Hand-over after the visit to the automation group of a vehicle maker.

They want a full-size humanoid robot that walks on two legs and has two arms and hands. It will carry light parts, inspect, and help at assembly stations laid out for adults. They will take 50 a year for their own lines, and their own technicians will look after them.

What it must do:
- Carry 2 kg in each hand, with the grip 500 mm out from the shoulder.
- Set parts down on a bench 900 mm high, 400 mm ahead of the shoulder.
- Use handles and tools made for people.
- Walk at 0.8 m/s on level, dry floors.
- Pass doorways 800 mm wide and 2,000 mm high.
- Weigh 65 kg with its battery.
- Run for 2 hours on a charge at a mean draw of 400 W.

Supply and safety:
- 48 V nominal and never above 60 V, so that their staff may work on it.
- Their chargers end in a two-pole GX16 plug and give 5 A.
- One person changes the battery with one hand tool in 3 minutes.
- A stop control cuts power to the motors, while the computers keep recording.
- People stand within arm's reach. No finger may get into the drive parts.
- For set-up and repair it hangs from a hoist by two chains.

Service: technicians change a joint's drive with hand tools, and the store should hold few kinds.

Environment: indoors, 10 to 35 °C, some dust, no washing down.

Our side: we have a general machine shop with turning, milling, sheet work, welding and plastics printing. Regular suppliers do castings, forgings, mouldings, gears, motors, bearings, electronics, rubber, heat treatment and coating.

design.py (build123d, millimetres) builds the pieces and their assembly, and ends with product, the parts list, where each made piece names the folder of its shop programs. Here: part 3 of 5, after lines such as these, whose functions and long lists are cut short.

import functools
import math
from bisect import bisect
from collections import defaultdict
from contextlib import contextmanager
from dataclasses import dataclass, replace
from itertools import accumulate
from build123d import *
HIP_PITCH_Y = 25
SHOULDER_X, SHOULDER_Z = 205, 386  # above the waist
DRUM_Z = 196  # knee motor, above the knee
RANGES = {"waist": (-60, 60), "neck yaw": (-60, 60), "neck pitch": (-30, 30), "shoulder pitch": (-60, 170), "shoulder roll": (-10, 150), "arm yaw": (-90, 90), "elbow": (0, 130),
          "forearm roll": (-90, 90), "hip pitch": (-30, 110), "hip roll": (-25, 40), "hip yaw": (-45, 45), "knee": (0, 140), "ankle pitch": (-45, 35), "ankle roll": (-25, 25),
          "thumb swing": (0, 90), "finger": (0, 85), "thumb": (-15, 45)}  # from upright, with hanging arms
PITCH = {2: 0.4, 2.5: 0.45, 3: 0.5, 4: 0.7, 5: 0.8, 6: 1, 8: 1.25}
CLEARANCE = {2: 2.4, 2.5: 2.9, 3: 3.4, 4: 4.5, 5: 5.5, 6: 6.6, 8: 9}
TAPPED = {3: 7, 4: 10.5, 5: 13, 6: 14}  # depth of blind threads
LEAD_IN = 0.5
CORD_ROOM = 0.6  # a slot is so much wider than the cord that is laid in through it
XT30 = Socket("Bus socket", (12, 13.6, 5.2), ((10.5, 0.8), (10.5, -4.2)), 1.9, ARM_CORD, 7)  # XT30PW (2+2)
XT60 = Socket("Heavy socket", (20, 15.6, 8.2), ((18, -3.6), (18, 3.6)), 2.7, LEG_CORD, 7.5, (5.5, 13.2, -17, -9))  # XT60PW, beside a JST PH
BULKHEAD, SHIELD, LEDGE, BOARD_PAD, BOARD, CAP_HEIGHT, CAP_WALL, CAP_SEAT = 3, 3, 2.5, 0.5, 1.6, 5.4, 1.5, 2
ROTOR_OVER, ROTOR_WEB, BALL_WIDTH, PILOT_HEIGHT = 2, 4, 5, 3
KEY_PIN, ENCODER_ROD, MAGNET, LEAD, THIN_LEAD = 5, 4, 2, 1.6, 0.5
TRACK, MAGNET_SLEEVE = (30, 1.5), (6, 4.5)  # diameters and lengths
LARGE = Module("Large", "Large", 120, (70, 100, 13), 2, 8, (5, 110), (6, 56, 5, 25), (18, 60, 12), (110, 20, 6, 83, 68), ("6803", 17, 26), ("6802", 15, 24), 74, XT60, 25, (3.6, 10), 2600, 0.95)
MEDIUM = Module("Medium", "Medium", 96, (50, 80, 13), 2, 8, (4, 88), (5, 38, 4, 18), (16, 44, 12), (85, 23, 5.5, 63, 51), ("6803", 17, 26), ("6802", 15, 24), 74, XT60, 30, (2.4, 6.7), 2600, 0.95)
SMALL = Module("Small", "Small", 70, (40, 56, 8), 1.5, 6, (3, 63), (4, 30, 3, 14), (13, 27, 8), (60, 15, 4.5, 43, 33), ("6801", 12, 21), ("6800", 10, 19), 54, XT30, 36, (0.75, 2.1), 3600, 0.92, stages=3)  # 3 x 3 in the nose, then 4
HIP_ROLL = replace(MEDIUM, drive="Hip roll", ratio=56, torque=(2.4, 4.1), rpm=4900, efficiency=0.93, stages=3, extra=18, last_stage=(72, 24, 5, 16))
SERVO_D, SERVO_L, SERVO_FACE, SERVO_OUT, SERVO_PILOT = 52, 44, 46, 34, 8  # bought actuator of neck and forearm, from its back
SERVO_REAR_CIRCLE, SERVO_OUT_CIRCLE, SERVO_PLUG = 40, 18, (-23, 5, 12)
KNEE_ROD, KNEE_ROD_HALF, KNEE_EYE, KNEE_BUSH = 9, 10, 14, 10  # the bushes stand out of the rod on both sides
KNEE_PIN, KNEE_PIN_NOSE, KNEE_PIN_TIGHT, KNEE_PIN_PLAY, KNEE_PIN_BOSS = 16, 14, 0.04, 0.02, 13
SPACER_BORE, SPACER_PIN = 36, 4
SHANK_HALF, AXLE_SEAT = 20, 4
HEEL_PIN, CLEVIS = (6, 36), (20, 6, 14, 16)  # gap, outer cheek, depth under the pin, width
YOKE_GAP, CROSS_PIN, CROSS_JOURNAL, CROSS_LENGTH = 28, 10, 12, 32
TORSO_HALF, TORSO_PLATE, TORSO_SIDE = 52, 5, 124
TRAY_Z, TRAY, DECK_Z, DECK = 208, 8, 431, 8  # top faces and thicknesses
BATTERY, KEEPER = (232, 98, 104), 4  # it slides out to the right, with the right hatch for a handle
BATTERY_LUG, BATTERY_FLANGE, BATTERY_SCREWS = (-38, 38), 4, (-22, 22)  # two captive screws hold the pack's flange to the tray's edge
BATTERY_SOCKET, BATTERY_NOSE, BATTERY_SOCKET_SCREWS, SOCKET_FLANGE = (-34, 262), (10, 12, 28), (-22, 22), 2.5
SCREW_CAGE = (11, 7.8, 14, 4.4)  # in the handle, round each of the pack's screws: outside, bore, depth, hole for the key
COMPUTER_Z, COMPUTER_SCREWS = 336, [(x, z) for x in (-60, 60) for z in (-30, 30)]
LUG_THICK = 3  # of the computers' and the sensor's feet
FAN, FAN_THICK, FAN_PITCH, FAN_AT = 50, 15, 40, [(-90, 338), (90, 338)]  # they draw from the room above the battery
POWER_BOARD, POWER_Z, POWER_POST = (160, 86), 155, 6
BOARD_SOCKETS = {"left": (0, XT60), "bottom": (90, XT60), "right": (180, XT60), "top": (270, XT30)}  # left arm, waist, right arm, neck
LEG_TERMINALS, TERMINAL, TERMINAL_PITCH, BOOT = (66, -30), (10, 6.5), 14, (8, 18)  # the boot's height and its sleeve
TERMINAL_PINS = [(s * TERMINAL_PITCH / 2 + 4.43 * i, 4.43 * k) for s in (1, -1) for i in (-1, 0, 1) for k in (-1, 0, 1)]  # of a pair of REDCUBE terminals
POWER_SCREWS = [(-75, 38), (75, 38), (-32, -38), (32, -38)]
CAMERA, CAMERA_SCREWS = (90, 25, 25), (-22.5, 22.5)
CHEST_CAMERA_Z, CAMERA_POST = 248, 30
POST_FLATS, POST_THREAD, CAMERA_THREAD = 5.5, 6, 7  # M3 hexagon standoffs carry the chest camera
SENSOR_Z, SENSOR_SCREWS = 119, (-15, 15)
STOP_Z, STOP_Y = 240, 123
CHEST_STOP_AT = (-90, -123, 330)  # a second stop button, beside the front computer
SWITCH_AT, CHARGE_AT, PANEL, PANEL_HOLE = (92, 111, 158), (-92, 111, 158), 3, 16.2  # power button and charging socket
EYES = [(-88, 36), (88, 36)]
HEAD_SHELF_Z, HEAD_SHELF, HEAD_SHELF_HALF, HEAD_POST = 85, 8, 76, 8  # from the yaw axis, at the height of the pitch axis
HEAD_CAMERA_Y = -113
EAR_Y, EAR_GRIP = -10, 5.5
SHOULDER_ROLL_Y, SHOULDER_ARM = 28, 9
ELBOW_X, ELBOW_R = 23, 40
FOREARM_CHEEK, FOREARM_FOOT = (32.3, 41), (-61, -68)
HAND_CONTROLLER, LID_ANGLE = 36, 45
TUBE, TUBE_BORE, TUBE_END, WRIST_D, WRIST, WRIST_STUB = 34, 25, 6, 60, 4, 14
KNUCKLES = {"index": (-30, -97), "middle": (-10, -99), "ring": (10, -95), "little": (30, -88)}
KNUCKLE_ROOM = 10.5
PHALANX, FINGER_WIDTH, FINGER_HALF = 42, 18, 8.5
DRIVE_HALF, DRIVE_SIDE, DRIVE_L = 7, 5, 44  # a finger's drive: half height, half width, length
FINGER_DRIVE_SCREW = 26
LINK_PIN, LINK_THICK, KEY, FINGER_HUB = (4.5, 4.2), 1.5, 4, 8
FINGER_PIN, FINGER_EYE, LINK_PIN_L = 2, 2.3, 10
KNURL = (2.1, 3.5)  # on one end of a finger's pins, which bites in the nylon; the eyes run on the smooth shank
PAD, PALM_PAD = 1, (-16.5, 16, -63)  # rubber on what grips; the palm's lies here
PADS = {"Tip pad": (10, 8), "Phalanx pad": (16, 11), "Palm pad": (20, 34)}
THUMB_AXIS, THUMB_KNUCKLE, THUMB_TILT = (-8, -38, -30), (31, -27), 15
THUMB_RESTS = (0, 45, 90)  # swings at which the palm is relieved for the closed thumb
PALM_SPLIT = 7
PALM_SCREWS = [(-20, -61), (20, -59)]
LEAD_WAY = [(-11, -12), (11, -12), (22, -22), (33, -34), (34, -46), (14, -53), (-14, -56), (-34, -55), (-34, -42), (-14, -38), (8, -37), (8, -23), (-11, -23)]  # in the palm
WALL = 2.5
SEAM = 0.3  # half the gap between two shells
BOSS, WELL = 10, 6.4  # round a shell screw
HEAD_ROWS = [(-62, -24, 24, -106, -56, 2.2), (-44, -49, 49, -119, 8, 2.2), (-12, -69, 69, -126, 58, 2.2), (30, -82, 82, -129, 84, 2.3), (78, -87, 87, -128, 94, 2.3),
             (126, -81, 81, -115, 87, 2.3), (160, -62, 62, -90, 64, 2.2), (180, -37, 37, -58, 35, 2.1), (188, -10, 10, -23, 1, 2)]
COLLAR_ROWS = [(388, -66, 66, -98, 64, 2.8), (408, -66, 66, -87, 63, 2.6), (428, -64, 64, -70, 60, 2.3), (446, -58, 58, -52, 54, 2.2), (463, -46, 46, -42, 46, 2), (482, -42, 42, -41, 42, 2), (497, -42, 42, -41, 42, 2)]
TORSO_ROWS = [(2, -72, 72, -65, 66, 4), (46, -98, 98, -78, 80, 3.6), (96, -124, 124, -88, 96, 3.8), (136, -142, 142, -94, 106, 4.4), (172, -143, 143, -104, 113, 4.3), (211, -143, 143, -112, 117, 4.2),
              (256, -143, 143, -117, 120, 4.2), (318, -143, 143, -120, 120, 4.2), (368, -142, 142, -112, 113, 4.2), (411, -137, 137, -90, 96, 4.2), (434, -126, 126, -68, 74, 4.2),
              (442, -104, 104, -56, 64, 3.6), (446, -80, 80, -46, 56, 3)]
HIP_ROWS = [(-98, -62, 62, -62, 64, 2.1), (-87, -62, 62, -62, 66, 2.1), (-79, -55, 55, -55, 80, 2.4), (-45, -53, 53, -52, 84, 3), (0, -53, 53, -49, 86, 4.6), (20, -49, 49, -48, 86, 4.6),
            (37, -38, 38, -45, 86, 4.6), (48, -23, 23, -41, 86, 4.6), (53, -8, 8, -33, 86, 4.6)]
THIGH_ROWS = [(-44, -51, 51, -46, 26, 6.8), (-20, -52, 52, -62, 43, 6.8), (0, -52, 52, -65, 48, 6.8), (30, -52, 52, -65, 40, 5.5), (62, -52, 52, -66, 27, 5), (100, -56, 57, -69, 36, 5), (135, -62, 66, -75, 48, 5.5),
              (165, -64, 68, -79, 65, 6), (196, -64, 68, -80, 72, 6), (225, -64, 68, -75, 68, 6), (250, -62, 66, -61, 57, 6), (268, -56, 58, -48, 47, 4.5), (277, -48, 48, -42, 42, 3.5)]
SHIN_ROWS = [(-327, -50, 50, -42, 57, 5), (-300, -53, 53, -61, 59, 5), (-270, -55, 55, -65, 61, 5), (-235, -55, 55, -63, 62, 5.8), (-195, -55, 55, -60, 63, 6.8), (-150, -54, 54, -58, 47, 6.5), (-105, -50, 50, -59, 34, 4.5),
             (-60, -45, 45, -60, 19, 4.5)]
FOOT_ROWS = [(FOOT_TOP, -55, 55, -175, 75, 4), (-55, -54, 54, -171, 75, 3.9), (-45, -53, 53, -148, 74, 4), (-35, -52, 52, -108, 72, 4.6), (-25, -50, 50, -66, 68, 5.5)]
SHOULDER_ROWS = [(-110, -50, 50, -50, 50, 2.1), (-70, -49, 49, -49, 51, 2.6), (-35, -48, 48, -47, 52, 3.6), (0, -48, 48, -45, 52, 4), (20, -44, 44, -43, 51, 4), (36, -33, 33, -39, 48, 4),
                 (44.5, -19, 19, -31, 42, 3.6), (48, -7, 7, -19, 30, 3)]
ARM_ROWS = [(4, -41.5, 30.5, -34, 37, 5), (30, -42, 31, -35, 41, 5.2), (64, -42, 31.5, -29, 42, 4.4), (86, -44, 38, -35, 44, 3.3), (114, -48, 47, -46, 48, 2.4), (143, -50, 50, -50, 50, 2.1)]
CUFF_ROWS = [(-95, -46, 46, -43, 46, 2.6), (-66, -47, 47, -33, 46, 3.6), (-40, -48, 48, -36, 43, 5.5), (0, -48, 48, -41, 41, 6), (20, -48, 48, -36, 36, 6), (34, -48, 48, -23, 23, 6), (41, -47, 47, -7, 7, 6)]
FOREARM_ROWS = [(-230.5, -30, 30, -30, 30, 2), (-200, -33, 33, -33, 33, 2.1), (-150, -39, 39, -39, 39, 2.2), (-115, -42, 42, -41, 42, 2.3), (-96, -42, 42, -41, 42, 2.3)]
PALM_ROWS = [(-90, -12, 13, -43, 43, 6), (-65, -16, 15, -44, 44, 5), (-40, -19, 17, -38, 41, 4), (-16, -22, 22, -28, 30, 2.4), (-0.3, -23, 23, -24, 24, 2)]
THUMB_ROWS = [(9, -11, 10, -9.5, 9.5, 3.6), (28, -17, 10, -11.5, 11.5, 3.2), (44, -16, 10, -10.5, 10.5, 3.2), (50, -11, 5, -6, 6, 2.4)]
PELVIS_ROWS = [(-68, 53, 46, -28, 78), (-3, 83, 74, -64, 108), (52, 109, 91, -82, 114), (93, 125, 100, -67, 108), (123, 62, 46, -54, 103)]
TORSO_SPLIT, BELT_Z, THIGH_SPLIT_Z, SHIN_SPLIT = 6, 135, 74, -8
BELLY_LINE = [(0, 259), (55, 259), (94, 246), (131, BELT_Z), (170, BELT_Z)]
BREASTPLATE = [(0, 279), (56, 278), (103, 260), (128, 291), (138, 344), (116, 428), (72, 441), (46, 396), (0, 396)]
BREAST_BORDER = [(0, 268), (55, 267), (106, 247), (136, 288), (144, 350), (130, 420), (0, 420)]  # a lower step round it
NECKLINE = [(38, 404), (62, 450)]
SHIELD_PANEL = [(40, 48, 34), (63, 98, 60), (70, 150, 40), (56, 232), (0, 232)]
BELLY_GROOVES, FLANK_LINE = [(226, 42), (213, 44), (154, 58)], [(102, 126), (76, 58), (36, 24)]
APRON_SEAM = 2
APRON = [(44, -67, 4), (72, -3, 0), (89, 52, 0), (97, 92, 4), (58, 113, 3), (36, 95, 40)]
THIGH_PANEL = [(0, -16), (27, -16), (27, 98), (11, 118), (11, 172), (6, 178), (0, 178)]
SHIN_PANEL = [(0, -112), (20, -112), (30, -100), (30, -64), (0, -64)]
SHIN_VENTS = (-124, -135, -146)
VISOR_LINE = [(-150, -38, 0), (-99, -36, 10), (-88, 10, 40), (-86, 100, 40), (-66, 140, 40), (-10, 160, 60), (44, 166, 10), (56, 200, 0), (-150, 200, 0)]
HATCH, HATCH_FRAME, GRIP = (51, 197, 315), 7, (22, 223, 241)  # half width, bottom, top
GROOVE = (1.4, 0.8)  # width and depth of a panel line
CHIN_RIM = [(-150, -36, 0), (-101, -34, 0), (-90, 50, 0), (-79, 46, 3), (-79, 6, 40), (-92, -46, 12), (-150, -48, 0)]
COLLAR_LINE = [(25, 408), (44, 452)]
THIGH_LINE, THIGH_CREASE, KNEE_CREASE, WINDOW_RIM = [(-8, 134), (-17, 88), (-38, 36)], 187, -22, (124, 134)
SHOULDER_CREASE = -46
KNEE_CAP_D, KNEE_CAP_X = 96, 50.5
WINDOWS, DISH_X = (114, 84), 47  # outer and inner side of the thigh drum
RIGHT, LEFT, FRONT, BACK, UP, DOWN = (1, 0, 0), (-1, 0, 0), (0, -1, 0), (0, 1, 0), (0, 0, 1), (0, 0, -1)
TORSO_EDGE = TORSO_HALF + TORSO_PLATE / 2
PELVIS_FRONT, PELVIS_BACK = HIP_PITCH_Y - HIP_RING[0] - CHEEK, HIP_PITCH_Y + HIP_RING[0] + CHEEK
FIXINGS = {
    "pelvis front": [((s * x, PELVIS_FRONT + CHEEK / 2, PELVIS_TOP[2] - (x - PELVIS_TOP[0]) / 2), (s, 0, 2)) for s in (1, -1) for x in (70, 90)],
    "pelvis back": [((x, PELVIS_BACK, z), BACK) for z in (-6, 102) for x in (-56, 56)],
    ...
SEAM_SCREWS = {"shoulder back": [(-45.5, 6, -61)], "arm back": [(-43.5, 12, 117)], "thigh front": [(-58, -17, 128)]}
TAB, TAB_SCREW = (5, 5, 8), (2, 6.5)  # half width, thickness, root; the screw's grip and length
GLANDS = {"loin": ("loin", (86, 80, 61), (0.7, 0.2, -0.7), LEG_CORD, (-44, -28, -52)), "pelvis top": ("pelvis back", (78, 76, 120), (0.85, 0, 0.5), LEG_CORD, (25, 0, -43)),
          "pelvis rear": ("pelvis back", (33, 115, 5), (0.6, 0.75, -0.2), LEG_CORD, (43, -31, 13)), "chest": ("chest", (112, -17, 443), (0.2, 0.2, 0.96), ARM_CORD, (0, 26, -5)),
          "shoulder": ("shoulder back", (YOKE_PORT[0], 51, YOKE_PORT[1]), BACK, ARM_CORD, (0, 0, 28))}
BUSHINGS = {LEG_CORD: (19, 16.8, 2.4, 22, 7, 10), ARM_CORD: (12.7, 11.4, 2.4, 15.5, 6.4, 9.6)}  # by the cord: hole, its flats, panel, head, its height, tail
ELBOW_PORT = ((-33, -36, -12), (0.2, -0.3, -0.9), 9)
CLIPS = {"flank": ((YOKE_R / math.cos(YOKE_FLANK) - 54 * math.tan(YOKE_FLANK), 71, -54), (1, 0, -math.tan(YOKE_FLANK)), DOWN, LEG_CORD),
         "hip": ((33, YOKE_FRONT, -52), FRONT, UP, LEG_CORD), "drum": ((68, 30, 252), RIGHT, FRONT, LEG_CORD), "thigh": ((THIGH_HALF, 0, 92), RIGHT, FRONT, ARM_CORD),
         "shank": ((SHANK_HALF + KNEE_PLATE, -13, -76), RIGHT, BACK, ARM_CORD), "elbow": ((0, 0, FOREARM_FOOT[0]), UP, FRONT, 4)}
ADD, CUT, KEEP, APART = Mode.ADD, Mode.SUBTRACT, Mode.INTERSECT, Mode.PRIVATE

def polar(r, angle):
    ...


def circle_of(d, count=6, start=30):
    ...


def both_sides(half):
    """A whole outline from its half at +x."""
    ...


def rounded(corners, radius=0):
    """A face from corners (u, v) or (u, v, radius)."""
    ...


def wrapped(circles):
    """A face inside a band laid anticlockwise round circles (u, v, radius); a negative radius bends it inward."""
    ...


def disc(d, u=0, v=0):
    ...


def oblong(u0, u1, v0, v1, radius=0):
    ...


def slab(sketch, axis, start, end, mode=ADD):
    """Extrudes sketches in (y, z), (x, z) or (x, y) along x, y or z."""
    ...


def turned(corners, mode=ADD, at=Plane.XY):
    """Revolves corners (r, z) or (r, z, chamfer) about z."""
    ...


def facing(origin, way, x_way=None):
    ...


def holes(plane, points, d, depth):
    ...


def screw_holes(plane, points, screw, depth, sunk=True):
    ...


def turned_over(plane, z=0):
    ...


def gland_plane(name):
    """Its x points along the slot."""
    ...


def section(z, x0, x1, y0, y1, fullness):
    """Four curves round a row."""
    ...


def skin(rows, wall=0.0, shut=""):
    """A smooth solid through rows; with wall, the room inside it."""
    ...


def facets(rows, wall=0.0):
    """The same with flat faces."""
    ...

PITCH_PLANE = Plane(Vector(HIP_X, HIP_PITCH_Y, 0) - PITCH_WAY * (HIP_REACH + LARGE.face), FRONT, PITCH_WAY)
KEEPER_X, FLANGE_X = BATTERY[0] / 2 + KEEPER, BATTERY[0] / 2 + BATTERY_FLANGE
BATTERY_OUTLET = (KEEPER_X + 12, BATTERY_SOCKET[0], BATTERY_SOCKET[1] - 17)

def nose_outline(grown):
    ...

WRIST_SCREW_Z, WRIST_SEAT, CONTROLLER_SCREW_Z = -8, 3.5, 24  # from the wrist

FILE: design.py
def make_camera():
    """Looks toward -y from y = 0."""
    long, deep, high = CAMERA
    with BuildPart() as camera:
        slab(oblong(-long / 2, long / 2, -high / 2, high / 2, high / 2 - 1), "y", 0, deep)
        slab([disc(d, x, 0) for x, d in ((-32, 11), (-16, 8), (6, 11), (30, 11))], "y", 0, 1.5, CUT)
        holes(facing((0, deep, 0), BACK), [(0, x) for x in CAMERA_SCREWS], 3, CAMERA_THREAD)
        holes(Plane.XY.offset(high / 2), [(x, deep / 2) for x in CAMERA_SCREWS], 3, CAMERA_THREAD)
    return camera.part


def make_camera_post():
    with BuildPart() as post:
        slab(rounded([polar(POST_FLATS / math.sqrt(3), a) for a in range(0, 360, 60)]), "z", 0, CAMERA_POST)
        slab(disc(3), "z", CAMERA_POST, CAMERA_POST + POST_THREAD)
        holes(turned_over(Plane.XY), [(0, 0)], 3, POST_THREAD)
    return post.part


def make_fan():
    with BuildPart() as fan:
        slab(oblong(-FAN / 2, FAN / 2, -FAN / 2, FAN / 2, 4), "z", 0, FAN_THICK)
        slab([rounded([polar(13, a), polar(23, a + 8), polar(23, a + 40), polar(13, a + 30)]) for a in range(0, 360, 60)], "z", 0, FAN_THICK, CUT)  # between the blades
        holes(Plane.XY.offset(FAN_THICK), circle_of(FAN_PITCH * math.sqrt(2), 4, 45), 4.3, FAN_THICK)
    return fan.part


def make_inertial_sensor():
    with BuildPart() as sensor:
        slab(oblong(-19, 19, -11, 11, 2), "z", 0, LUG_THICK)
        slab(oblong(-11, 11, -11, 11), "z", LUG_THICK, 10)
        screw_holes(Plane.XY.offset(LUG_THICK), [(x, 0) for x in SENSOR_SCREWS], 3, LUG_THICK, False)
    return sensor.part


def make_stop_button():
    """The collar seats on the panel at z = 0."""
    with BuildPart() as button:
        turned([(0, 27), (15, 27, 4), (15, 13), (6, 13), (6, 5), (10, 5), (10, 0), (8, 0), (8, -12), (7.5, -12), (7.5, -28), (0, -28)])
    return button.part


def make_power_button():
    """The head seats on the panel at z = 0."""
    with BuildPart() as button:
        turned([(0, 2.3), (6, 2.3), (6, 2), (9, 2, 1), (9, 0), (8, 0), (8, -15), (7, -15), (7, -26), (0, -26)])
        slab([oblong(x - 0.25, x + 0.25, -1.4, 1.4) for x in (-4, 0, 4)], "z", -33, -26)
    return button.part


def make_panel_nut():
    with BuildPart() as nut:
        turned([(8, 0), (10, 0), (10, -4), (8, -4)])
    return nut.part


def make_eye_bolt():
    """DIN 580 M8."""
    with BuildPart() as bolt:
        turned([(0, -13), (4, -13, 0.7), (4, 0), (10, 0), (10, 2.7), (2.2, 6), (0, 6)])
        with Locations(Location((0, 0, 18), (90, 0, 0))):
            Torus(14, 4)
    return bolt.part


def make_battery_socket():
    """Blind-mate, on the keeper; its holes let it float."""
    (y, z), (x, _, low) = BATTERY_SOCKET, BATTERY_OUTLET
    with BuildPart() as socket:
        slab(nose_outline(0), "x", BATTERY[0] / 2 - BATTERY_NOSE[0], KEEPER_X)
        slab(oblong(y - 8, y + 8, z - 27, z + 27, 3), "x", KEEPER_X, KEEPER_X + SOCKET_FLANGE)
        slab(oblong(y - 8, y + 8, low, 2 * z - low, 2), "x", KEEPER_X + SOCKET_FLANGE, x + 7)
        slab([disc(CLEARANCE[3], y, z + v) for v in BATTERY_SOCKET_SCREWS], "x", KEEPER_X, KEEPER_X + SOCKET_FLANGE, CUT)
    return socket.part


def make_terminals(cord, upright):
    """Two M5 terminals on a board at z = 0, with their ring lugs under one boot. The upright pair has a sleeve for each lead."""
    (side, high), (boot, sleeve), half = TERMINAL, BOOT, TERMINAL_PITCH / 2
    with BuildPart() as terminals:
        slab([oblong(s * half - side / 2, s * half + side / 2, -side / 2, side / 2) for s in (1, -1)], "z", 0, high)
        slab([disc(1.1, *p) for p in TERMINAL_PINS], "z", -BOARD - 0.8, 0)
        slab(oblong(-half - 6, half + 6, -6, 6, 3), "z", high, high + boot)
        for plane in [facing((s * half, 0, high + boot), UP) for s in (1, -1)] if upright else [facing((0, -4, high + boot / 2), FRONT)]:
            turned([(0, 0), (cord / 2 + 1.5, 0), (cord / 2 + 0.5, sleeve), (0, sleeve)], at=plane)
    return terminals.part


def make_charging_socket():
    """GX16. The flange seats on the panel at z = 0."""
    with BuildPart() as socket:
        turned([(0, -4), (6, -4), (6, 6), (8, 6, 0.5), (8, 1.5), (9.5, 1.5), (9.5, 0), (8, 0), (8, -9), (6, -9), (6, -15), (0, -15)])
        slab([disc(2.5, s * 3, 0) for s in (1, -1)], "z", -4, 4)
    return socket.part


CONTROLLER_INSERT = facing((0, TUBE_BORE / 2, CONTROLLER_SCREW_Z), BACK)


def make_hand_controller():
    with BuildPart() as case:
        turned([(0, 0), (TUBE_BORE / 2 - 0.03, 0, LEAD_IN), (TUBE_BORE / 2 - 0.03, HAND_CONTROLLER, LEAD_IN), (0, HAND_CONTROLLER)])
        holes(CONTROLLER_INSERT, [(0, 0)], 3, TAPPED[3])
    return case.part


def make_power_board():
    long, wide = POWER_BOARD
    with BuildPart() as board:
        slab(oblong(-long / 2, long / 2, -wide / 2, wide / 2), "z", 0, BOARD)
        holes(Plane.XY.offset(BOARD), POWER_SCREWS, 3.2, BOARD)
        for turn, socket in BOARD_SOCKETS.values():
            holes(Plane.XY.offset(BOARD).rotated((0, 0, turn)), [(x - POWER_BOARD[turn // 90 % 2] / 2, y) for x, y in socket.pins], socket.hole, BOARD)
        legs = [(s * LEG_TERMINALS[0] + x, LEG_TERMINALS[1] + y) for s in (1, -1) for x, y in TERMINAL_PINS]
        holes(Plane.XY.offset(BOARD), legs + [(y, x) for x, y in TERMINAL_PINS], 1.85, BOARD)
    return board.part


# ================================================================ Shells
FAR = 400
SEAT = 2.5  # under a shell screw's head


def block(x0=-FAR, x1=FAR, y0=-FAR, y1=FAR, z0=-FAR, z1=FAR + 200):
    return Solid.make_box(x1 - x0, y1 - y0, z1 - z0, Plane((x0, y0, z0)))


def prism(sketch, axis, start, end):
    plane = {"x": Plane.YZ.offset(min(start, end)), "y": Plane.XZ.offset(-max(start, end)), "z": Plane.XY.offset(min(start, end))}[axis]
    return Solid.extrude(plane * sketch, plane.z_dir * abs(end - start))


def pad(base, top, axis, start, end):
    """A tapered boss from one outline to another."""
    plane = lambda at: {"x": Plane.YZ.offset(at), "y": Plane.XZ.offset(-at), "z": Plane.XY.offset(at)}[axis]
    return Solid.make_loft([plane(start) * base.outer_wire(), plane(end) * top.outer_wire()], ruled=True)


def bosses(*names, sink=0):
    return [Solid.make_cylinder(BOSS / 2, 90, facing(at, way).offset(-sink)) for name in names for at, way in FIXINGS[name]]


def wells(*names):
    corners = [(0, 0, -1), (CLEARANCE[3] / 2, 0, -1), (CLEARANCE[3] / 2, 0, SEAT), (WELL / 2, 0, SEAT), (WELL / 2, 0, 90), (0, 0, 90)]
    well = Solid.revolve(Face(Wire.make_polygon(corners)), 360, Axis.Z)
    return [facing(at, way).location * well for name in names for at, way in FIXINGS[name]]


def tab_lands(name):
    """What both shells keep inside their walls there: the tab's root in one, its seat in the other."""
    half, thick, root = TAB
    return [prism(rounded([(x + thick, -s * root), (x + thick, 0), (x, 0), (x, y + s * half), (-FAR, y + s * half), (-FAR, -s * root)]), "z", z - half, z + half) for x, y, z in SEAM_SCREWS[name] for s in [math.copysign(1, y)]]


def seam_tabs(name, passed):
    """The screws' holes in the shell that they pass, or the tabs on the other."""
    half, thick, _ = TAB
    for x, y, z in SEAM_SCREWS[name]:
        s = math.copysign(1, y)
        if passed:
            cut(prism(oblong(0, y + s * (half + SEAM), z - half - SEAM, z + half + SEAM), "x", x, x + thick + 1), prism(disc(2.5, y, z), "x", -100, x + 1), prism(disc(4.8, y, z), "x", -100, x - TAB_SCREW[0]))
        else:
            grow(prism(rounded([(-s, z - half + 1, 0), (y + s * half, z - half + 1), (y + s * half, z + half - 1), (-s, z + half - 1, 0)], 3), "x", x, x + thick).cut(prism(disc(1.7, y, z), "x", -100, 0)))


def at_glands(shell, shapes):
    """Those shapes at each of a shell's glands; a shell of the trunk has them on both sides."""
    left = [gland_plane(gland).location * shape for gland, (name, _, _, cord, slot) in GLANDS.items() if name == shell for shape in shapes(cord, Vector(slot).length, *BUSHINGS[cord])]
    return left + [mirror(shape, Plane.YZ, mode=APART) for shape in left if "shoulder" not in shell]


def spouts(shell):
    return at_glands(shell, lambda cord, slot, hole, flats, panel, head, *_: [prism(disc(head + 5), "z", -1.4 * hole, 0)])


def ports(shell):
    """A hole with two flats in a flat panel, and the slot to it."""
    return at_glands(shell, lambda cord, slot, hole, flats, panel, head, *_: [prism(disc(hole), "z", -panel - 1, 1) & block(y0=-flats / 2, y1=flats / 2), prism(disc(hole + 3), "z", -1.4 * hole - 1, -panel),
                                                                             prism(disc(head + 1), "z", 0, 8), block(0, slot, -(cord + CORD_ROOM) / 2, (cord + CORD_ROOM) / 2, -15, slot)])


def groove(rows, *bands, shut=""):
    """A panel line in a skin, under those bands."""
    return [band.cut(skin(rows, GROOVE[1], shut)) for band in bands]


def line(*points):
    """A groove's band along a line or an arc."""
    path = Edge.make_line(*points) if len(points) == 2 else Edge.make_three_point_arc(*points)
    sides = [[path.position_at(t) + path.tangent_at(t).cross(Vector(UP)) * s * GROOVE[0] / 2 for t in (0, 0.5, 1)] for s in (1, -1)]
    edges = [Edge.make_line(side[0], side[2]) if len(points) == 2 else Edge.make_three_point_arc(*side) for side in sides]
    return Face(Wire([*edges, *(Edge.make_line(sides[0][k], sides[1][k]) for k in (0, 2))]))


def cut(*bodies):
    add(list(bodies), mode=CUT, clean=False)


def keep(body):
    add(body, mode=KEEP, clean=False)


def grow(*bodies):
    add(list(bodies), clean=False)


def make_right(left):
    """The right-hand piece to a left-hand one."""
    with BuildPart() as right:
        add(mirror(left, Plane.XZ, mode=APART), clean=False)
    return right.part


# ---------------------------------------------------------------- Head
CAMERA_Z = HEAD_SHELF_Z - CAMERA[2] / 2
EAR_Z = HEAD_SHELF_Z + HEAD_SHELF / 2
BEZEL = (102, 36)


def stadium(long, high, u=0, v=0):
    return oblong(u - long / 2, u + long / 2, v - high / 2, v + high / 2, min(long, high) / 2)


@functools.cache
def make_helmet():
    """The left half."""
    with BuildPart() as helmet:
        grow(skin(HEAD_ROWS), pad(stadium(74, 128, EAR_Y, EAR_Z - 12), stadium(46, 98, EAR_Y, EAR_Z - 12), "x", 70, 91))
        grow(skin(HEAD_ROWS, -2, "top bottom") & prism(rounded(CHIN_RIM), "x", -100, 100))
        keep(block(x0=SEAM))
        cut(skin(HEAD_ROWS, WALL, "top bottom").cut(prism(stadium(42, 68, EAR_Y, EAR_Z), "x", HEAD_SHELF_HALF, 100)))
        cut(prism(rounded(VISOR_LINE), "x", -100, 100), prism(oblong(-46, 46, -86, 78, 36), "z", -80, 12), pad(stadium(28, 54, EAR_Y, EAR_Z), stadium(34, 62, EAR_Y, EAR_Z), "x", HEAD_SHELF_HALF + 3, 92))
        cut(*[Solid.make_cylinder(CLEARANCE[3] / 2, 20, facing(at, way).offset(-1)) for at, way in FIXINGS["helmet"]])
    return helmet.part


def make_ear_plate():
    with BuildPart() as plate:
        slab(stadium(27.4, 53.4, EAR_Y, EAR_Z), "x", HEAD_SHELF_HALF + 3, HEAD_SHELF_HALF + EAR_GRIP)
        slab([disc(CLEARANCE[3], at[1], at[2]) for at, _ in FIXINGS["helmet"]] + [stadium(14, 2, EAR_Y, EAR_Z + z) for z in (-18, -13, -8, 8, 13, 18)], "x", 0, 100, CUT)
    return plate.part


def make_visor():
    with BuildPart() as visor:
        grow(skin(HEAD_ROWS))
        keep(Pos(0, -2 * SEAM, 2 * SEAM) * prism(rounded(VISOR_LINE), "x", -100, 100))
        cut(skin(HEAD_ROWS, WALL, "top bottom").cut(*[boss & block(z0=HEAD_SHELF_Z + SEAM) for boss in bosses("visor")]))
        cut(prism(stadium(BEZEL[0] + 0.2, BEZEL[1] + 0.2, 0, CAMERA_Z), "y", -150, HEAD_CAMERA_Y + 10), *wells("visor"))
    return visor.part


def make_camera_bezel():
    with BuildPart() as bezel:
        slab(stadium(*BEZEL, 0, CAMERA_Z), "y", -140, HEAD_CAMERA_Y + 9)
        slab(disc(2 * 104, 0, -26), "z", 0, 140, KEEP)
        slab(stadium(CAMERA[0] + 2, CAMERA[2] + 1, 0, CAMERA_Z), "y", -150, -60, CUT)
        slab(oblong(-34, 34, HEAD_SHELF_Z - 1, 120), "y", HEAD_CAMERA_Y + 3, -60, CUT)  # clears the shelf
    return bezel.part


def make_collar():
    with BuildPart() as collar:
        grow(skin(COLLAR_ROWS))
        cut(*groove(COLLAR_ROWS, *[prism(line(*[(s * x, z) for x, z in COLLAR_LINE]), "y", -120, -10) for s in (1, -1)]))
        cut(skin(COLLAR_ROWS, WALL).cut(*bosses("collar")))
        cut(block(y0=-TORSO_HALF - TORSO_PLATE - 4, z1=DECK_Z), *wells("collar"))
    return collar.part

# ---------------------------------------------------------------- Torso
NECK_HOLE = Face(section(0, -62, 62, -66, 58.5, 2.3))


def under_belly_line(grown):
    """The belly and the loin, with half the seam added or taken off."""
    line = [(x + grown * (0 < x < 170), z + grown) for x, z in BELLY_LINE]
    return prism(rounded(both_sides([(170, -20), *line[::-1]])), "y", -FAR, -20).fuse(block(y0=-21, z1=BELT_Z + grown))


def hatch_outline(grown):
    half, low, high = HATCH
    return oblong(-half - grown, half + grown, low - grown, high + grown, 7 + grown)


def torso_openings():
    return [prism(hatch_outline(SEAM), "x", -200, 200), prism(disc(52, 0, SHOULDER_Z), "x", -200, 200)]


def make_chest():
    with BuildPart() as chest:
        x, y, z = CHEST_STOP_AT
        grow(skin(TORSO_ROWS), *spouts("chest"), pad(disc(44, x, z), disc(36, x, z), "y", y + 16, y))
        grow(skin(TORSO_ROWS, -1.5) & prism(rounded(both_sides(BREAST_BORDER), 5), "y", -200, -54))
        grow(skin(TORSO_ROWS, -3, "top") & prism(rounded(both_sides(BREASTPLATE), 3), "y", -200, -44))
        keep(block(y1=TORSO_SPLIT - SEAM))
        cut(skin(TORSO_ROWS, WALL, "top").cut(*bosses("chest")))
        cut(under_belly_line(SEAM))
        cut(prism(rounded(both_sides(NECKLINE), 5), "y", -200, -20))
        cut(prism(NECK_HOLE, "z", 420, 470), *torso_openings(), *wells("chest"), *ports("chest"))
        cut(prism(disc(PANEL_HOLE, x, z), "y", -140, -90), prism(disc(26, x, z), "y", y + PANEL, -90))
    return chest.part


def make_back():
    """A duct leads from each fan to its slots."""
    fan_y, slots = TORSO_HALF + TORSO_PLATE + FAN_THICK + 0.5, [k * 6.5 for k in range(-3, 4)]
    with BuildPart() as back:
        grow(skin(TORSO_ROWS), pad(disc(58, 0, STOP_Z), disc(48, 0, STOP_Z), "y", STOP_Y - 9, STOP_Y), *[pad(disc(40, x, z), disc(30, x, z), "y", y - 12, y) for x, y, z in (SWITCH_AT, CHARGE_AT)])
        keep(block(y0=TORSO_SPLIT + SEAM, z0=BELT_Z + SEAM))
        cut(skin(TORSO_ROWS, WALL, "top").cut(*bosses("back"), *[prism(disc(FAN, *p), "y", fan_y, 140).cut(prism(disc(FAN - 3, *p), "y", 0, 150)) for p in FAN_AT]))
        cut(prism(NECK_HOLE, "z", 420, 470), *torso_openings(), *wells("back"))
        cut(*[prism(disc(d, u, w), "y", 90, end) for u, v, w in ((0, STOP_Y, STOP_Z), SWITCH_AT, CHARGE_AT) for d, end in ((PANEL_HOLE, 140), (26, v - PANEL))])
        cut(*[prism(disc(39, *p), "z", 420, 470) for p in EYES], *[prism(stadium(84, 4, 0, COMPUTER_Z + k), "y", 80, 140) for k in range(-10, 31, 10)],
            *[prism(stadium(round(math.sqrt((FAN - 5) ** 2 - 4 * k ** 2)) - 1, 4, x, z + k), "y", 80, 140) for x, z in FAN_AT for k in slots])
    return back.part


def make_belly():
    with BuildPart() as belly:
        grow(skin(TORSO_ROWS))
        grow(skin(TORSO_ROWS, -2) & prism(rounded(both_sides(SHIELD_PANEL), 6), "y", -200, -40).cut(*[block(-half, half, z0=z - 1.2, z1=z + 1.2) for z, half in BELLY_GROOVES]))
        cut(*groove(TORSO_ROWS, *[prism(line(*[(s * x, z) for x, z in FLANK_LINE]), "y", -200, -20) for s in (1, -1)]))
        keep(under_belly_line(-SEAM) & block(y1=TORSO_SPLIT - SEAM))
        cut(skin(TORSO_ROWS, WALL, "top").cut(*bosses("belly")))
        cut(prism(oblong(-46.1, 46.1, CHEST_CAMERA_Z - 13.1, 280, 7), "y", -200, -60), *wells("belly"))
    return belly.part


def make_chest_window():
    """One open slot, wide enough for the camera's whole field of view."""
    with BuildPart() as window:
        slab(oblong(-46, 46, CHEST_CAMERA_Z - 13, BELLY_LINE[0][1] - SEAM, 6.9), "y", -122, -TORSO_EDGE - TORSO_PLATE / 2 - CAMERA_POST - CAMERA[1] - 0.5)
        slab(disc(2 * 420, 0, 301), "z", 200, 300, KEEP)
        slab(stadium(84, 14, 0, CHEST_CAMERA_Z), "y", -130, -100, CUT)
    return window.part


def make_loin():
    with BuildPart() as loin:
        grow(skin(TORSO_ROWS), *spouts("loin"))
        keep(block(y0=TORSO_SPLIT + SEAM, z1=BELT_Z - SEAM))
        cut(skin(TORSO_ROWS, WALL, "top").cut(*bosses("loin")))
        cut(*wells("loin"), *ports("loin"), *[prism(stadium(70, 4, 0, z), "y", 60, 140) for z in (84, 94, 104)])
    return loin.part


def make_hatch(fixings):
    """Drawn on the left. The one that is the pack's handle keeps the pack's two screws captive, and a hexagon key reaches them through it."""
    (half, low, high), (cage, bore, deep, key) = GRIP, SCREW_CAGE
    screws = [(y, TRAY_Z - TRAY / 2) for y in BATTERY_SCREWS if fixings == "handle"]
    with BuildPart() as hatch:
        grow(skin(TORSO_ROWS, -1.5))
        keep(prism(hatch_outline(-SEAM), "x", 100, 200))
        cut(prism(hatch_outline(0.5 - HATCH_FRAME), "x", 100, 200).cut(skin(TORSO_ROWS)))
        cut(skin(TORSO_ROWS, WALL, "top").cut(*bosses(fixings), prism(oblong(-half - 3, half + 3, low - 3, high + 15, 6), "x", 128, 200), *[prism(disc(cage, *p), "x", FLANGE_X + SEAM, 200) for p in screws]))
        cut(prism(oblong(-half, half, low, high, 4), "x", 130.5, 200), prism(oblong(-half, half, low + 5, high + 12, 4), "x", 130.5, 139.5), *wells(fixings))  # finger grip
        for p in screws:
            cut(prism(disc(bore, *p), "x", FLANGE_X, FLANGE_X + deep), prism(disc(key, *p), "x", FLANGE_X, 200))
    return hatch.part


# ---------------------------------------------------------------- Pelvis and legs
def make_pelvis_shell(name):
    seam = block(y1=HIP_PITCH_Y - SEAM) if name == "pelvis front" else block(y0=HIP_PITCH_Y + SEAM)
    with BuildPart() as shell:
        add([facets(PELVIS_ROWS), facets(PELVIS_ROWS, -2.5) & prism(rounded(both_sides(APRON)), "y", -120, -20).cut(block(z0=APRON_SEAM - 1.2, z1=APRON_SEAM + 1.2)), *spouts(name)])
        add(seam, mode=KEEP)
        feet = [Solid.make_cylinder(BOSS / 2, 40, facing((x, PELVIS_FRONT, -6), FRONT)) for x in (-45, 45) if name == "pelvis front"]  # these only bear on the cheek
        add(facets(PELVIS_ROWS, WALL).cut(*bosses(name), *feet), mode=CUT)
        opening = PITCH_PLANE.location * prism(oblong(-77, 77, -65, 65, 20), "z", -14, 30)
        add([opening, mirror(opening, Plane.YZ), prism(rounded(both_sides([(36, -36, 36), (36, 38, 11)])), "z", 110, 140), *wells(name)], mode=CUT)
        for port in ports(name):
            cut(port)
    return shell.part


def make_hip_cover():
    teardrop = lambda r: wrapped([(0, 0, r), (0, -46, r - 29)])
    with BuildPart() as cover:
        grow(skin(HIP_ROWS), pad(teardrop(44), teardrop(36), "y", -40, -55))
        cut(skin(HIP_ROWS, WALL, "top").cut(*bosses("hip")))
        cut(block(y0=26), block(y0=4, z1=-84), *wells("hip"))
    return cover.part


def dish(wall):
    """The inner window lies at the bottom of a cone."""
    return Solid.make_cone(WINDOWS[1] / 2 + wall, WINDOWS[1] / 2 + wall + 30, 30, facing((-DISH_X, 0, DRUM_Z), LEFT, (0, 1, 1)))


def thigh_windows():
    return [prism(disc(WINDOWS[0], 0, DRUM_Z), "x", 40, 100), prism(disc(WINDOWS[1] + 2, 0, DRUM_Z), "x", -40, -100), dish(0)]


def window_rim():
    inside, outside = (prism(disc(d, 0, DRUM_Z), "x", -100, -50) for d in WINDOW_RIM)
    return skin(THIGH_ROWS, -1.6) & outside.cut(inside)


@functools.cache
def make_thigh_front():
    with BuildPart() as shell:
        grow(skin(THIGH_ROWS))
        grow(skin(THIGH_ROWS, -1.6) & prism(rounded(both_sides(THIGH_PANEL), 3), "y", -120, -30), window_rim())
        cut(*groove(THIGH_ROWS, prism(line(*THIGH_LINE), "x", -100, 100), prism(line((-44, THIGH_CREASE), (48, THIGH_CREASE)), "y", -120, -30),
                    prism(line((-36, KNEE_CREASE), (36, KNEE_CREASE)), "y", -120, -30)))
        cut(block(y0=-SEAM, z0=THIGH_SPLIT_Z), block(-DISH_X, DISH_X, y0=-22, z1=THIGH_SPLIT_Z + 1), block(-DISH_X, DISH_X, z1=-36))
        cut(skin(THIGH_ROWS, WALL).cut(*bosses("thigh front"), *tab_lands("thigh front"), dish(3.5)))
        seam_tabs("thigh front", True)
        cut(*thigh_windows(), *wells("thigh front"), *[prism(disc(KNEE_CAP_D + 0.4), "x", s * KNEE_CAP_X, s * 70) for s in (1, -1)])
    return shell.part


@functools.cache
def make_thigh_back():
    x, y, z = CLIPS["drum"][0]
    with BuildPart() as shell:
        grow(skin(THIGH_ROWS), window_rim(), pad(oblong(y - 12, y + 21, z - 11, z + 10, 6), oblong(y - 7, y + 17, z - 6, z + 6, 4), "x", x - 20, x))  # for the cable's clip
        keep(block(y0=SEAM, z0=THIGH_SPLIT_Z + 2 * SEAM))
        cut(skin(THIGH_ROWS, WALL).cut(*bosses("thigh back"), *tab_lands("thigh front"), dish(3.5), prism(disc(9, y, z), "x", x - 8, x)))
        seam_tabs("thigh front", False)
        cut(*thigh_windows(), *wells("thigh back"), prism(disc(2.8, y, z), "x", x - 9, x + 1), prism(oblong(18, 34, DRUM_Z - 76, DRUM_Z - 36, 6), "x", 40, 100))  # notch for the shank's cable
    return shell.part


def make_knee_cap():
    r = KNEE_CAP_D / 2
    with BuildPart() as cap:
        turned([(0, 8), (r - 10, 8, 1.2), (r - 9, 5), (r, 4, 1.5), (r, 0), (r - 13, 0), (r - 14, 5.5), (0, 5.5)])
    return cap.part


def make_shin_front():
    with BuildPart() as shell:
        grow(skin(SHIN_ROWS))
        grow(skin(SHIN_ROWS, -1.6) & prism(rounded(both_sides(SHIN_PANEL), 3), "y", -120, -30))
        keep(block(y1=SHIN_SPLIT - SEAM))
        cut(skin(SHIN_ROWS, WALL).cut(*bosses("shin front")))
        cut(*wells("shin front"), *[prism(stadium(30, 4.5, 0, z), "y", -120, -40) for z in SHIN_VENTS])
    return shell.part


def make_shin_back():
    with BuildPart() as shell:
        grow(skin(SHIN_ROWS))
        keep(block(y0=SHIN_SPLIT + SEAM))
        cut(skin(SHIN_ROWS, WALL).cut(*bosses("shin back")))
        cut(*wells("shin back"))
    return shell.part


def make_foot_shell():
    with BuildPart() as shell:
        grow(skin(FOOT_ROWS))
        cut(skin(FOOT_ROWS, WALL).cut(*bosses("foot")))
        cut(*wells("foot"))
    return shell.part


# ---------------------------------------------------------------- Arms
@functools.cache
def make_shoulder_shell(name):
    with BuildPart() as shell:
        grow(skin(SHOULDER_ROWS), *spouts(name))
        if name == "shoulder front":
            grow(pad(disc(76), disc(62), "y", -35, -48))
            cut(*groove(SHOULDER_ROWS, prism(line((-24, SHOULDER_CREASE), (24, SHOULDER_CREASE)), "y", -70, -20), shut="top"))
        keep(block(y1=-SEAM) if name == "shoulder front" else block(y0=SEAM))
        cut(skin(SHOULDER_ROWS, WALL, "top").cut(*bosses(name), *tab_lands("shoulder back")))
        seam_tabs("shoulder back", name == "shoulder back")
        cut(prism(oblong(-27, 50, -34, 70, 9), "x", -70, -24), *wells(name), *ports(name))  # armpit
        if name == "shoulder back":  # the bracket swings through the whole of the roll
            cut(prism(wrapped([(0, 0, 25), (80, 16, 2), (80, 90, 2), (-80, 90, 2), (-80, -38, 2)]), "y", SHOULDER_ROLL_Y + SMALL.face - 1, 70))
    return shell.part


@functools.cache
def make_arm_shell(name):
    x0, x1 = ARM_ROWS[0][1] - 1, ARM_ROWS[0][2] + 1
    drum = lambda wall: Solid.revolve(Face(Wire.make_polygon([(x0 + wall, 0, 0), (x0 + wall, ELBOW_R - 2 - wall / 2, 0), (x0 + 2 + wall / 2, ELBOW_R - wall, 0), (x1 - 2 - wall * 0.2, ELBOW_R - wall, 0),
                                                              (x1 - wall * 0.9, ELBOW_R - 2 - wall * 0.3, 0), (x1 - wall * 0.9, 0, 0)])), 360, Axis.X).rotate(Axis.X, -60)
    with BuildPart() as shell:
        grow(skin(ARM_ROWS), drum(0))
        keep(block(y1=-SEAM) if name == "arm front" else block(y0=SEAM))
        cut(skin(ARM_ROWS, WALL).cut(*bosses(name), *tab_lands("arm back")))
        seam_tabs("arm back", name == "arm back")
        cut(drum(WALL))
        cut(prism(disc(48), "x", 20, 50), *wells(name))
        if name == "arm front":
            cut(Solid.make_cylinder(ELBOW_PORT[2] / 2, 24, facing(*ELBOW_PORT[:2]).offset(-12)))
    return shell.part


@functools.cache
def make_cuff():
    inner, outer = ARM_ROWS[0][1] - 1.8, FOREARM_CHEEK[0]
    with BuildPart() as cuff:
        grow(skin(CUFF_ROWS))
        cut(skin(CUFF_ROWS, WALL, "top").cut(*bosses("cuff")))
        cut(prism(rounded([(-70, -69), (-20, -67, 10), (-20, -46, 10), (70, -44), (70, 70), (-70, 70)]), "x", inner, outer), block(outer - 1, FOREARM_CHEEK[1] + 0.5, z0=-30), *wells("cuff"))
    return cuff.part


def lid_outline(grown):
    return rounded([(-24 - grown, -224 - grown), (24 + grown, -224 - grown), (36 + grown, -130), (30 + grown, -103 + grown), (-30 - grown, -103 + grown), (-36 - grown, -130)], 9)


def make_forearm_shell(name):
    with BuildPart() as shell:
        grow(skin(FOREARM_ROWS))
        cut(skin(FOREARM_ROWS, WALL).cut(*bosses(name, sink=1)))
        add(prism(lid_outline(SEAM if name == "forearm" else -SEAM), "y", 0, 70), mode=CUT if name == "forearm" else KEEP, clean=False)
        cut(prism(disc(TUBE), "z", -228, -120), *wells(name))
    return shell.part


# ================================================================ Hand
LINK_Y = DRIVE_SIDE + 0.2
FORK = (-DRIVE_SIDE - 0.3, LINK_Y + LINK_THICK + 0.2)
KEY_SEAT = oblong(-KEY / 2 - 0.05, KEY / 2 + 0.05, -KEY / 2 - 0.05, KEY / 2 + 0.05)  # epoxy takes up the play
TIP_FACE = ((-7, -22), (-18, -37))
LINK_SPAN = math.hypot(2 * LINK_PIN[0], PHALANX)
THUMB_DRIVE = Plane(THUMB_AXIS, RIGHT, BACK).location  # its nose lies on the swing axis
THUMB_UNIT = Pos(0, -THUMB_KNUCKLE[0], THUMB_KNUCKLE[1]) * Rot(-THUMB_TILT, 0, 0) * Rot(0, 0, -90)  # from the swing axis


def finger_place(y, z):
    return Pos(0, y, z)


def make_finger_drive(pin):
    with BuildPart() as case:
        slab(wrapped([(0, 0, DRIVE_HALF), (DRIVE_HALF - 1, DRIVE_L - 1, 1), (1 - DRIVE_HALF, DRIVE_L - 1, 1)]), "y", -DRIVE_SIDE, DRIVE_SIDE)
        if pin:
            slab(disc(FINGER_PIN, -LINK_PIN[0], LINK_PIN[1]), "y", DRIVE_SIDE, LINK_Y + LINK_THICK)
        slab(disc(FINGER_HUB + 0.2), "y", -DRIVE_SIDE, DRIVE_SIDE, CUT)
        slab(disc(2.5, 0, FINGER_DRIVE_SCREW), "x", -DRIVE_HALF, DRIVE_HALF, CUT)
    return case.part


def make_finger_hub():
    with BuildPart() as hub:
        slab(disc(FINGER_HUB), "y", -DRIVE_SIDE, DRIVE_SIDE)
        slab(oblong(-KEY / 2, KEY / 2, -KEY / 2, KEY / 2), "y", -DRIVE_SIDE, DRIVE_SIDE, CUT)
    return hub.part


def make_key():
    """A stock key serves as the square shaft through the drive's hub."""
    with BuildPart() as key:
        slab(oblong(-KEY / 2, KEY / 2, -KEY / 2, KEY / 2), "y", -FINGER_WIDTH / 2, FINGER_WIDTH / 2)
    return key.part


def make_pad(name):
    long, wide = PADS[name]
    with BuildPart() as pad:
        slab(oblong(-long / 2, long / 2, -wide / 2, wide / 2, 2.5), "z", 0, PAD)
    return pad.part


def make_knurled_pin(length):
    r, (crests, band) = FINGER_PIN / 2, KNURL
    with BuildPart() as pin:
        turned([(0, 0), (crests / 2, 0, 0.25), (crests / 2, band - 0.3), (r, band), (r, length, 0.2), (0, length)])  # the knurl is a plain band
    return pin.part


def make_phalanx():
    half, reach = FINGER_WIDTH / 2, FINGER_HALF + 0.6
    with BuildPart() as bone:
        slab(wrapped([(0, 0, FINGER_HALF - 0.5), (0, -PHALANX / 2, FINGER_HALF), (0, -PHALANX, FINGER_HALF - 0.5), (0, -PHALANX / 2, FINGER_HALF)]), "y", -half, half)
        chamfer([e for e in bone.edges() if abs(abs(e.center().Y) - half) < 0.01], 1.4)
        slab([oblong(-20, 20, -reach, 20), oblong(-20, 20, -PHALANX - 20, reach - PHALANX)], "y", *FORK, CUT)
        slab(oblong(-20, 5.4, -PHALANX, 0), "y", DRIVE_SIDE, FORK[1], CUT)  # way of the link
        slab(oblong(-20, 0.5 - FINGER_HALF, -PHALANX, 0), "y", -half, half, CUT)  # flat for the pad
        slab([KEY_SEAT, disc(FINGER_PIN, 0, -PHALANX)], "y", -half, half, CUT)
    return bone.part


def make_fingertip():
    half = FINGER_WIDTH / 2 - 0.8
    with BuildPart() as tip:
        slab(rounded([(8, -10, 0), (-8, -10, 0), (*TIP_FACE[0], 12), (*TIP_FACE[1], 5), (-8, -46, 6), (8, -26, 14)]), "y", -half, half)
        fillet([e for e in tip.edges() if abs(abs(e.center().Y) - half) < 0.01 and e.center().Z < -10.1], 4)
        slab(wrapped([(*LINK_PIN, 2.4), (0, 0, DRIVE_HALF), (-DRIVE_HALF, -10, 0), (DRIVE_HALF, -10, 0)]), "y", -DRIVE_SIDE, DRIVE_SIDE)
        slab([disc(FINGER_EYE), disc(FINGER_PIN, *LINK_PIN)], "y", -DRIVE_SIDE, DRIVE_SIDE, CUT)
    return tip.part


def make_finger_link():
    with BuildPart() as link:
        slab(wrapped([(0, 0, 2.4), (5.6, -3.3, -3.7), (LINK_SPAN - 4.4, -6.2, -5), (LINK_SPAN, 0, 2.4), (LINK_SPAN - 4.4, 6.2, -5), (5.6, 0.9, 2.4)]), "z", 0, LINK_THICK)  # bowed past the key
        slab([disc(FINGER_PIN + 0.05), disc(FINGER_EYE, LINK_SPAN, 0)], "z", 0, LINK_THICK, CUT)
    return link.part


def drive_pocket(place, start=0):
    return place * block(-DRIVE_HALF, 40, -DRIVE_SIDE - 0.25, DRIVE_SIDE + 0.25, start, DRIVE_L + 0.3)


def knuckle_line():
    """What lies beyond the palm: each finger's joint stands free."""
    steps = [(y + s * 10 + 20 * s * (abs(y + s * 10) > 35), z + KNUCKLE_ROOM) for y, z in KNUCKLES.values() for s in (-1, 1)]
    return prism(rounded([*steps, (steps[-1][0], -140), (steps[0][0], -140)]), "x", -40, 40)


def wrist_cuts():
    return [prism(disc(TUBE), "z", -WRIST_STUB - 0.5, 1), *[Solid.make_cylinder(d / 2, 20, facing((s * x, 0, WRIST_SCREW_Z), (s, 0, 0))) for s in (1, -1) for d, x in ((CLEARANCE[4], 10), (8.2, TUBE / 2 + WRIST_SEAT))]]


@functools.cache
def make_palm():
    x, y, z = THUMB_AXIS
    with BuildPart() as palm:
        land = oblong(*(at + s * (size / 2 + 0.5) for at, size in zip(PALM_PAD[1:], PADS["Palm pad"][::-1]) for s in (-1, 1)), 3)
        grow(skin(PALM_ROWS), prism(land, "x", PALM_PAD[0], 0))
        cut(prism(land, "x", -30, PALM_PAD[0]), block(x0=PALM_SPLIT, z1=-20), block(x0=0.2, z0=-20.5), knuckle_line())
        cut(*[drive_pocket(finger_place(*k)) for k in KNUCKLES.values()], drive_pocket(THUMB_DRIVE), block(-40, 40, -60, y + 10.5, z - 9.6, 1), *wrist_cuts())
        for swing in THUMB_RESTS:
            cut(Pos(THUMB_AXIS) * Rot(0, 0, -swing) * THUMB_UNIT * Rot(0, RANGES["thumb"][1], 0) * block(-FINGER_HALF - 0.6, 0, -9.5, 9.5, -PHALANX - 10, 0))
        cut(prism(rounded(LEAD_WAY, 1), "x", -10, 20), prism(stadium(8, 5, -6, -19.5), "y", -40, 0))
        cut(*[Solid.make_cylinder(1.7 / 2, 7, Plane(place * facing((1 - DRIVE_HALF, 0, FINGER_DRIVE_SCREW), LEFT).location))
              for place in [*(finger_place(*k) for k in KNUCKLES.values()), THUMB_DRIVE]], *[Solid.make_cylinder(1.7 / 2, 10, facing((PALM_SPLIT + 1, *p), LEFT)) for p in PALM_SCREWS])
    return palm.part


@functools.cache
def make_hand_back():
    _, y, z = THUMB_AXIS
    with BuildPart() as back:
        grow(skin(PALM_ROWS))
        cut(block(x1=PALM_SPLIT, z1=-19.6), block(x1=0.6, z0=-20), knuckle_line())
        cut(*wrist_cuts(), block(-40, 4, -60, y + 10.5, z - 9.6, 1))
        cut(*[Solid.make_cylinder(2.6, 4, Plane(finger_place(*k) * facing((DRIVE_HALF - 1, 0, FINGER_DRIVE_SCREW), RIGHT).location).offset(-0.5)) for k in KNUCKLES.values()])
        cut(*[Solid.make_cylinder(d / 2, 20, facing((x, *p), RIGHT)) for p in PALM_SCREWS for d, x in ((2.5, PALM_SPLIT - 1), (4.8, PALM_SPLIT + 3))])
    return back.part


@functools.cache
def make_thumb_base():
    """From the swing axis."""
    with BuildPart() as base:
        add(THUMB_UNIT * skin(THUMB_ROWS))
        slab(wrapped([(0, 0, 7.5), (-8, -22, 1), (8, -22, 1)]), "z", -FINGER_WIDTH / 2, FINGER_WIDTH / 2)
        slab(wrapped([(0, 0, 9.4), (60, 0, 9.4)]).fuse(oblong(-30, 30, -8, 30)).faces(), "z", FORK[0], -FORK[0], CUT)
        slab(KEY_SEAT, "z", -FINGER_WIDTH / 2, FINGER_WIDTH / 2, CUT)
        add([drive_pocket(THUMB_UNIT), THUMB_UNIT * block(-40, 40, -20, 20, -20, KNUCKLE_ROOM), THUMB_UNIT * block(-40, 2, -1.5, 1.5, DRIVE_L, DRIVE_L + 9),
             THUMB_UNIT * Solid.make_cylinder(1.7 / 2, 7, facing((1 - DRIVE_HALF, 0, FINGER_DRIVE_SCREW), LEFT))], mode=CUT)
    return base.part


# ================================================================ Pieces
NAVY, GREY, BLACK, GLOSS, SILVER = "#27466e paint", "#a6a9ad paint", "#17181b anodised", "#0c0d10 paint", "anodised aluminium"
ALLOY, STEEL = "aluminium 7075-T6", "alloy steel 42CrMo4"
PIECES = {}


def made(material, finish, *names):
    PIECES.update({name: {"folder": name.lower().replace(" ", "_"), "material": material, "finish": finish} for name in names})


def bought(name, sold_as, material=None, finish=None, grams=None, threads=()):
    entry = {"bought": sold_as, "material": material, "finish": finish, "grams": grams, "threads": list(threads)}
    PIECES[name] = {key: value for key, value in entry.items() if value}


def thread(plane, points, d, depth, male=False, pitch=None):
    return [{"male": male, "d": d, "pitch": pitch or PITCH[d], "from": plane.from_local_coords((*p, 0)), "to": plane.from_local_coords((*p, -depth))} for p in points]


def handed(*names):
    return [f"{side} {name}" for name in names for side in ("Left", "Right")]


made(ALLOY, SILVER, "Hip yoke", "Pelvis cheek", "Pelvis top", "Hip bracket", "Thigh cap", "Thigh frame", "Knee spacer", *handed("knee crank"), "Knee rod", "Ankle crank",
     "Upper ankle rod", "Lower ankle rod", "Toe lug", "Heel lug", "Foot plate", "Front torso plate", "Rear torso plate", "Torso web", "Battery tray", "Battery keeper", "Shoulder plate", "Neck deck", "Neck bracket",
     "Head post", "Head shelf", "Arm disc", "Arm frame", "Forearm bracket", "Forearm tube")
made(ALLOY, "aluminium", "Magnet sleeve")
made(ALLOY, BLACK, "Hip ring", "Yaw cup", *handed("inner cheek", "outer cheek"), "Shank frame", "Waist plate", "Shoulder bracket", "Shoulder yoke", "Bearing cap")
made(STEEL, "blackened steel", "Knee pin", "Crank pin", "Knee axle", "Ankle cross")
made("stainless steel 304", "stainless steel", "Finger link")
made("rubber NR", "black rubber", "Sole")
made("rubber NR", "#8e9195 rubber", *PADS)
made("PA12", NAVY, *handed("helmet half", "hatch", "thigh front", "thigh back", "shoulder front", "shoulder back", "arm front", "arm back"), "Chest", "Back", "Pelvis front", "Pelvis back", "Hip cover",
     "Shin front", "Shin back", "Foot shell", "Forearm shell")
made("PA12", GREY, "Collar", "Belly", "Loin", "Camera bezel", "Knee cap", "Forearm lid", *handed("cuff", "palm", "hand back", "thumb base"), "Phalanx", "Fingertip")
made("PA12", GLOSS, "Visor", "Ear plate", "Chest window")

BALL_GRAMS = {"6800": 5.5, "6801": 6.3, "6802": 7.4, "6803": 8.2}
for m, grams in ((LARGE, (350, 480, 520, 50, 770, 290)), (MEDIUM, (270, 330, 250, 35, 470, 190)), (HIP_ROLL, (270, 440, 440, 260, 470, 190)), (SMALL, (60, 110, 95, 15, 175, 70))):
    roller, ring_gear, carrier, sun, stator, rotor = grams
    made(ALLOY, BLACK, f"{m.drive} housing", f"{m.name} end shield")
    made(ALLOY, SILVER, f"{m.name} output flange", f"{m.name} rotor hub")
    made("stainless steel 303", "stainless steel", f"{m.drive} encoder rod")
    for ring, share in (("outer", 0.56), ("inner", 0.44)):
        bought(f"{m.name} {ring} roller ring", "crossed roller bearing {} x {} x {}, sealed on both sides".format(*m.bearing), "bearing steel 100Cr6", "steel", round(share * roller))
        for size in (m.ball, m.nose_ball):  # only the inner ring is pressed, which takes less than the least clearance of C3
            bought(f"Bearing {size[0]} {ring} ring", "deep groove ball bearing {}-2RS C3, {} x {} x {}".format(*size, BALL_WIDTH), "bearing steel 100Cr6", "steel", round(share * BALL_GRAMS[size[0]], 1))
    reducer = f"{'three' if m.stages == 3 else 'two'}-stage planetary reducer set {m.ratio}:1, {m.bearing[1]} mm, keyed hollow input"
    if m.last_stage:
        reducer += ", last stage with ring {}, sun {} and {} planets {} wide".format(*m.last_stage)
    bought(f"{m.drive} ring gear", reducer, STEEL, "steel", ring_gear)
    bought(f"{m.drive} planet carrier", reducer, STEEL, "steel", carrier, thread(Plane.XY.offset(m.carrier_z), circle_of(m.out[1]), m.out[0], m.thread))
    bought(f"{m.drive} sun shaft", reducer, STEEL, "steel", sun)
    motor = f"frameless brushless motor {m.motor[0]} x {m.motor[1]}, {m.torque[0]} Nm, wound for {m.rpm} rpm at 48 V, with a 10k thermistor"
    bought(f"{m.drive} stator", motor, "electrical steel M270-35A", "copper", stator)
    bought(f"{m.drive} rotor", motor, "mild steel S235", "nickel", rotor)
    bought(f"Ring magnet {m.ball[1]}", f"two-track nonius encoder ring, 32 pole pairs, {TRACK[0]} mm, on a steel back for a {m.ball[1]} mm shaft", "mild steel S235", "nickel", 6)
    made("FR4", "green", f"Driver board {m.board}")
    made("silicone", "#8e9195 rubber", f"Board pad {m.board}")  # thermally conductive sheet
    made("PA12", GLOSS, f"Driver cap {m.board}")

SERVO = "geared servo actuator 52 mm, 48 V, 5 Nm, with driver and encoder"
FINGER = "micro worm-gear servo actuator 14 x 10, 12 V, 0.5 Nm"
bought("Encoder magnet", f"diametrically magnetised encoder disc {ENCODER_ROD} x {MAGNET}", "neodymium", "nickel", 0.2)
for s, sold_as, fuse, grams in ((XT30, "XT30PW (2+2) board socket, 15 A, 30 A peak, with its plug on the harness", 7.5, 6), (XT60, "XT60PW board socket, 30 A, 60 A peak, and JST PH socket, with their plugs on the harness", 25, 14)):
    bought(s.name, sold_as, "PA6", "black plastic", grams)
    bought(f"Fused {s.name.lower()}", f"{sold_as}, which holds a {fuse} A 58 V blade fuse for the thinner cable beyond", "PA6", "black plastic", grams + 2)
bought("Leg terminals", "two M5 solder terminals 10 x 10, 85 A, with ring lugs for 6 mm2, screws and boot", "brass CW617N", "black rubber", 26)
bought("Battery terminals", "two M5 solder terminals 10 x 10, 85 A, with angled ring lugs for 10 mm2, screws and boot", "brass CW617N", "black rubber", 30)
bought("Battery socket", "blind-mate battery connector, two blades with a leading anti-spark contact, 60 V 120 A", "PA6", "black plastic", 32)
bought("Charging socket", "panel socket GX16, two poles, 7 A", "brass CW617N", "nickel", 11, thread(Plane.XY, [(0, 0)], 16, 9, male=True, pitch=1))
bought("Hand controller", "potted six-channel servo hub, 48 V to 12 V 5 A, CAN", "PA6", "black plastic", 26, thread(CONTROLLER_INSERT, [(0, 0)], 3, TAPPED[3]))
bought("Servo case", SERVO, ALLOY, BLACK, 280, thread(turned_over(Plane.XY), circle_of(SERVO_REAR_CIRCLE, 4, 45), 3, TAPPED[3]))
bought("Servo output", SERVO, STEEL, "steel", 60, thread(Plane.XY.offset(SERVO_FACE), circle_of(SERVO_OUT_CIRCLE, 4, 45), 3, TAPPED[3]))
bought("Finger drive", FINGER, ALLOY, BLACK, 19)
bought("Thumb drive", FINGER, ALLOY, BLACK, 19)
bought("Finger hub", FINGER, STEEL, "steel", 2)
bought("Finger key", f"square-ended parallel key DIN6885 B {KEY} x {KEY} x {FINGER_WIDTH}", "steel C45", "steel", 2.3)
bought("Finger pin", f"solid pin {FINGER_PIN} x {FINGER_WIDTH} for plastics, knurled at one end", "stainless steel 303", "stainless steel", 0.45)
bought("Link pin", f"solid pin {FINGER_PIN} x {LINK_PIN_L} for plastics, knurled at one end", "stainless steel 303", "stainless steel", 0.25)
bought("Heel pin", "hardened pull dowel {} m6 x {}, ISO 8735".format(*HEEL_PIN), "bearing steel 100Cr6", "steel", 7)
bought("Ankle pin", f"hardened dowel pin {CROSS_PIN} m6 x {2 * SHANK_HALF}, ISO 8734", "bearing steel 100Cr6", "steel", 24)
bought("Spacer pin", f"ISO2338 {SPACER_PIN}x8")
bought("Knee bearing cup", "taper roller bearing 32004, 20 x 42 x 15, 27 kN", "bearing steel 100Cr6", "steel", 33)
bought("Knee bearing cone", "taper roller bearing 32004, 20 x 42 x 15, 27 kN", "bearing steel 100Cr6", "steel", 65)
bought("Crank circlip", "shaft circlip DIN 471 8 x 0.8, groove 7.6 x 0.9", "spring steel", "blackened steel", 0.2)
bought("Knee seal", "Nilos sealing ring 32004 AV", "mild steel S235", "zinc steel", 2.5)
bought("Knee shim", "shim rings DIN 988 20 x 28, 0.7 in all", "spring steel", "steel", 1.7)  # picked to take the play out of the bearings
bought("Rod bush", f"wrapped composite bush {KNEE_PIN} x {KNEE_PIN + 2} x {KNEE_BUSH}", "phosphor bronze", "bronze", 4)
bought("Pitch bush", "flanged composite bush 10 x 12 x 7, flange 18", "phosphor bronze", "bronze", 3)
bought("Roll bush", "flanged composite bush 12 x 14 x 12, flange 20", "phosphor bronze", "bronze", 5)
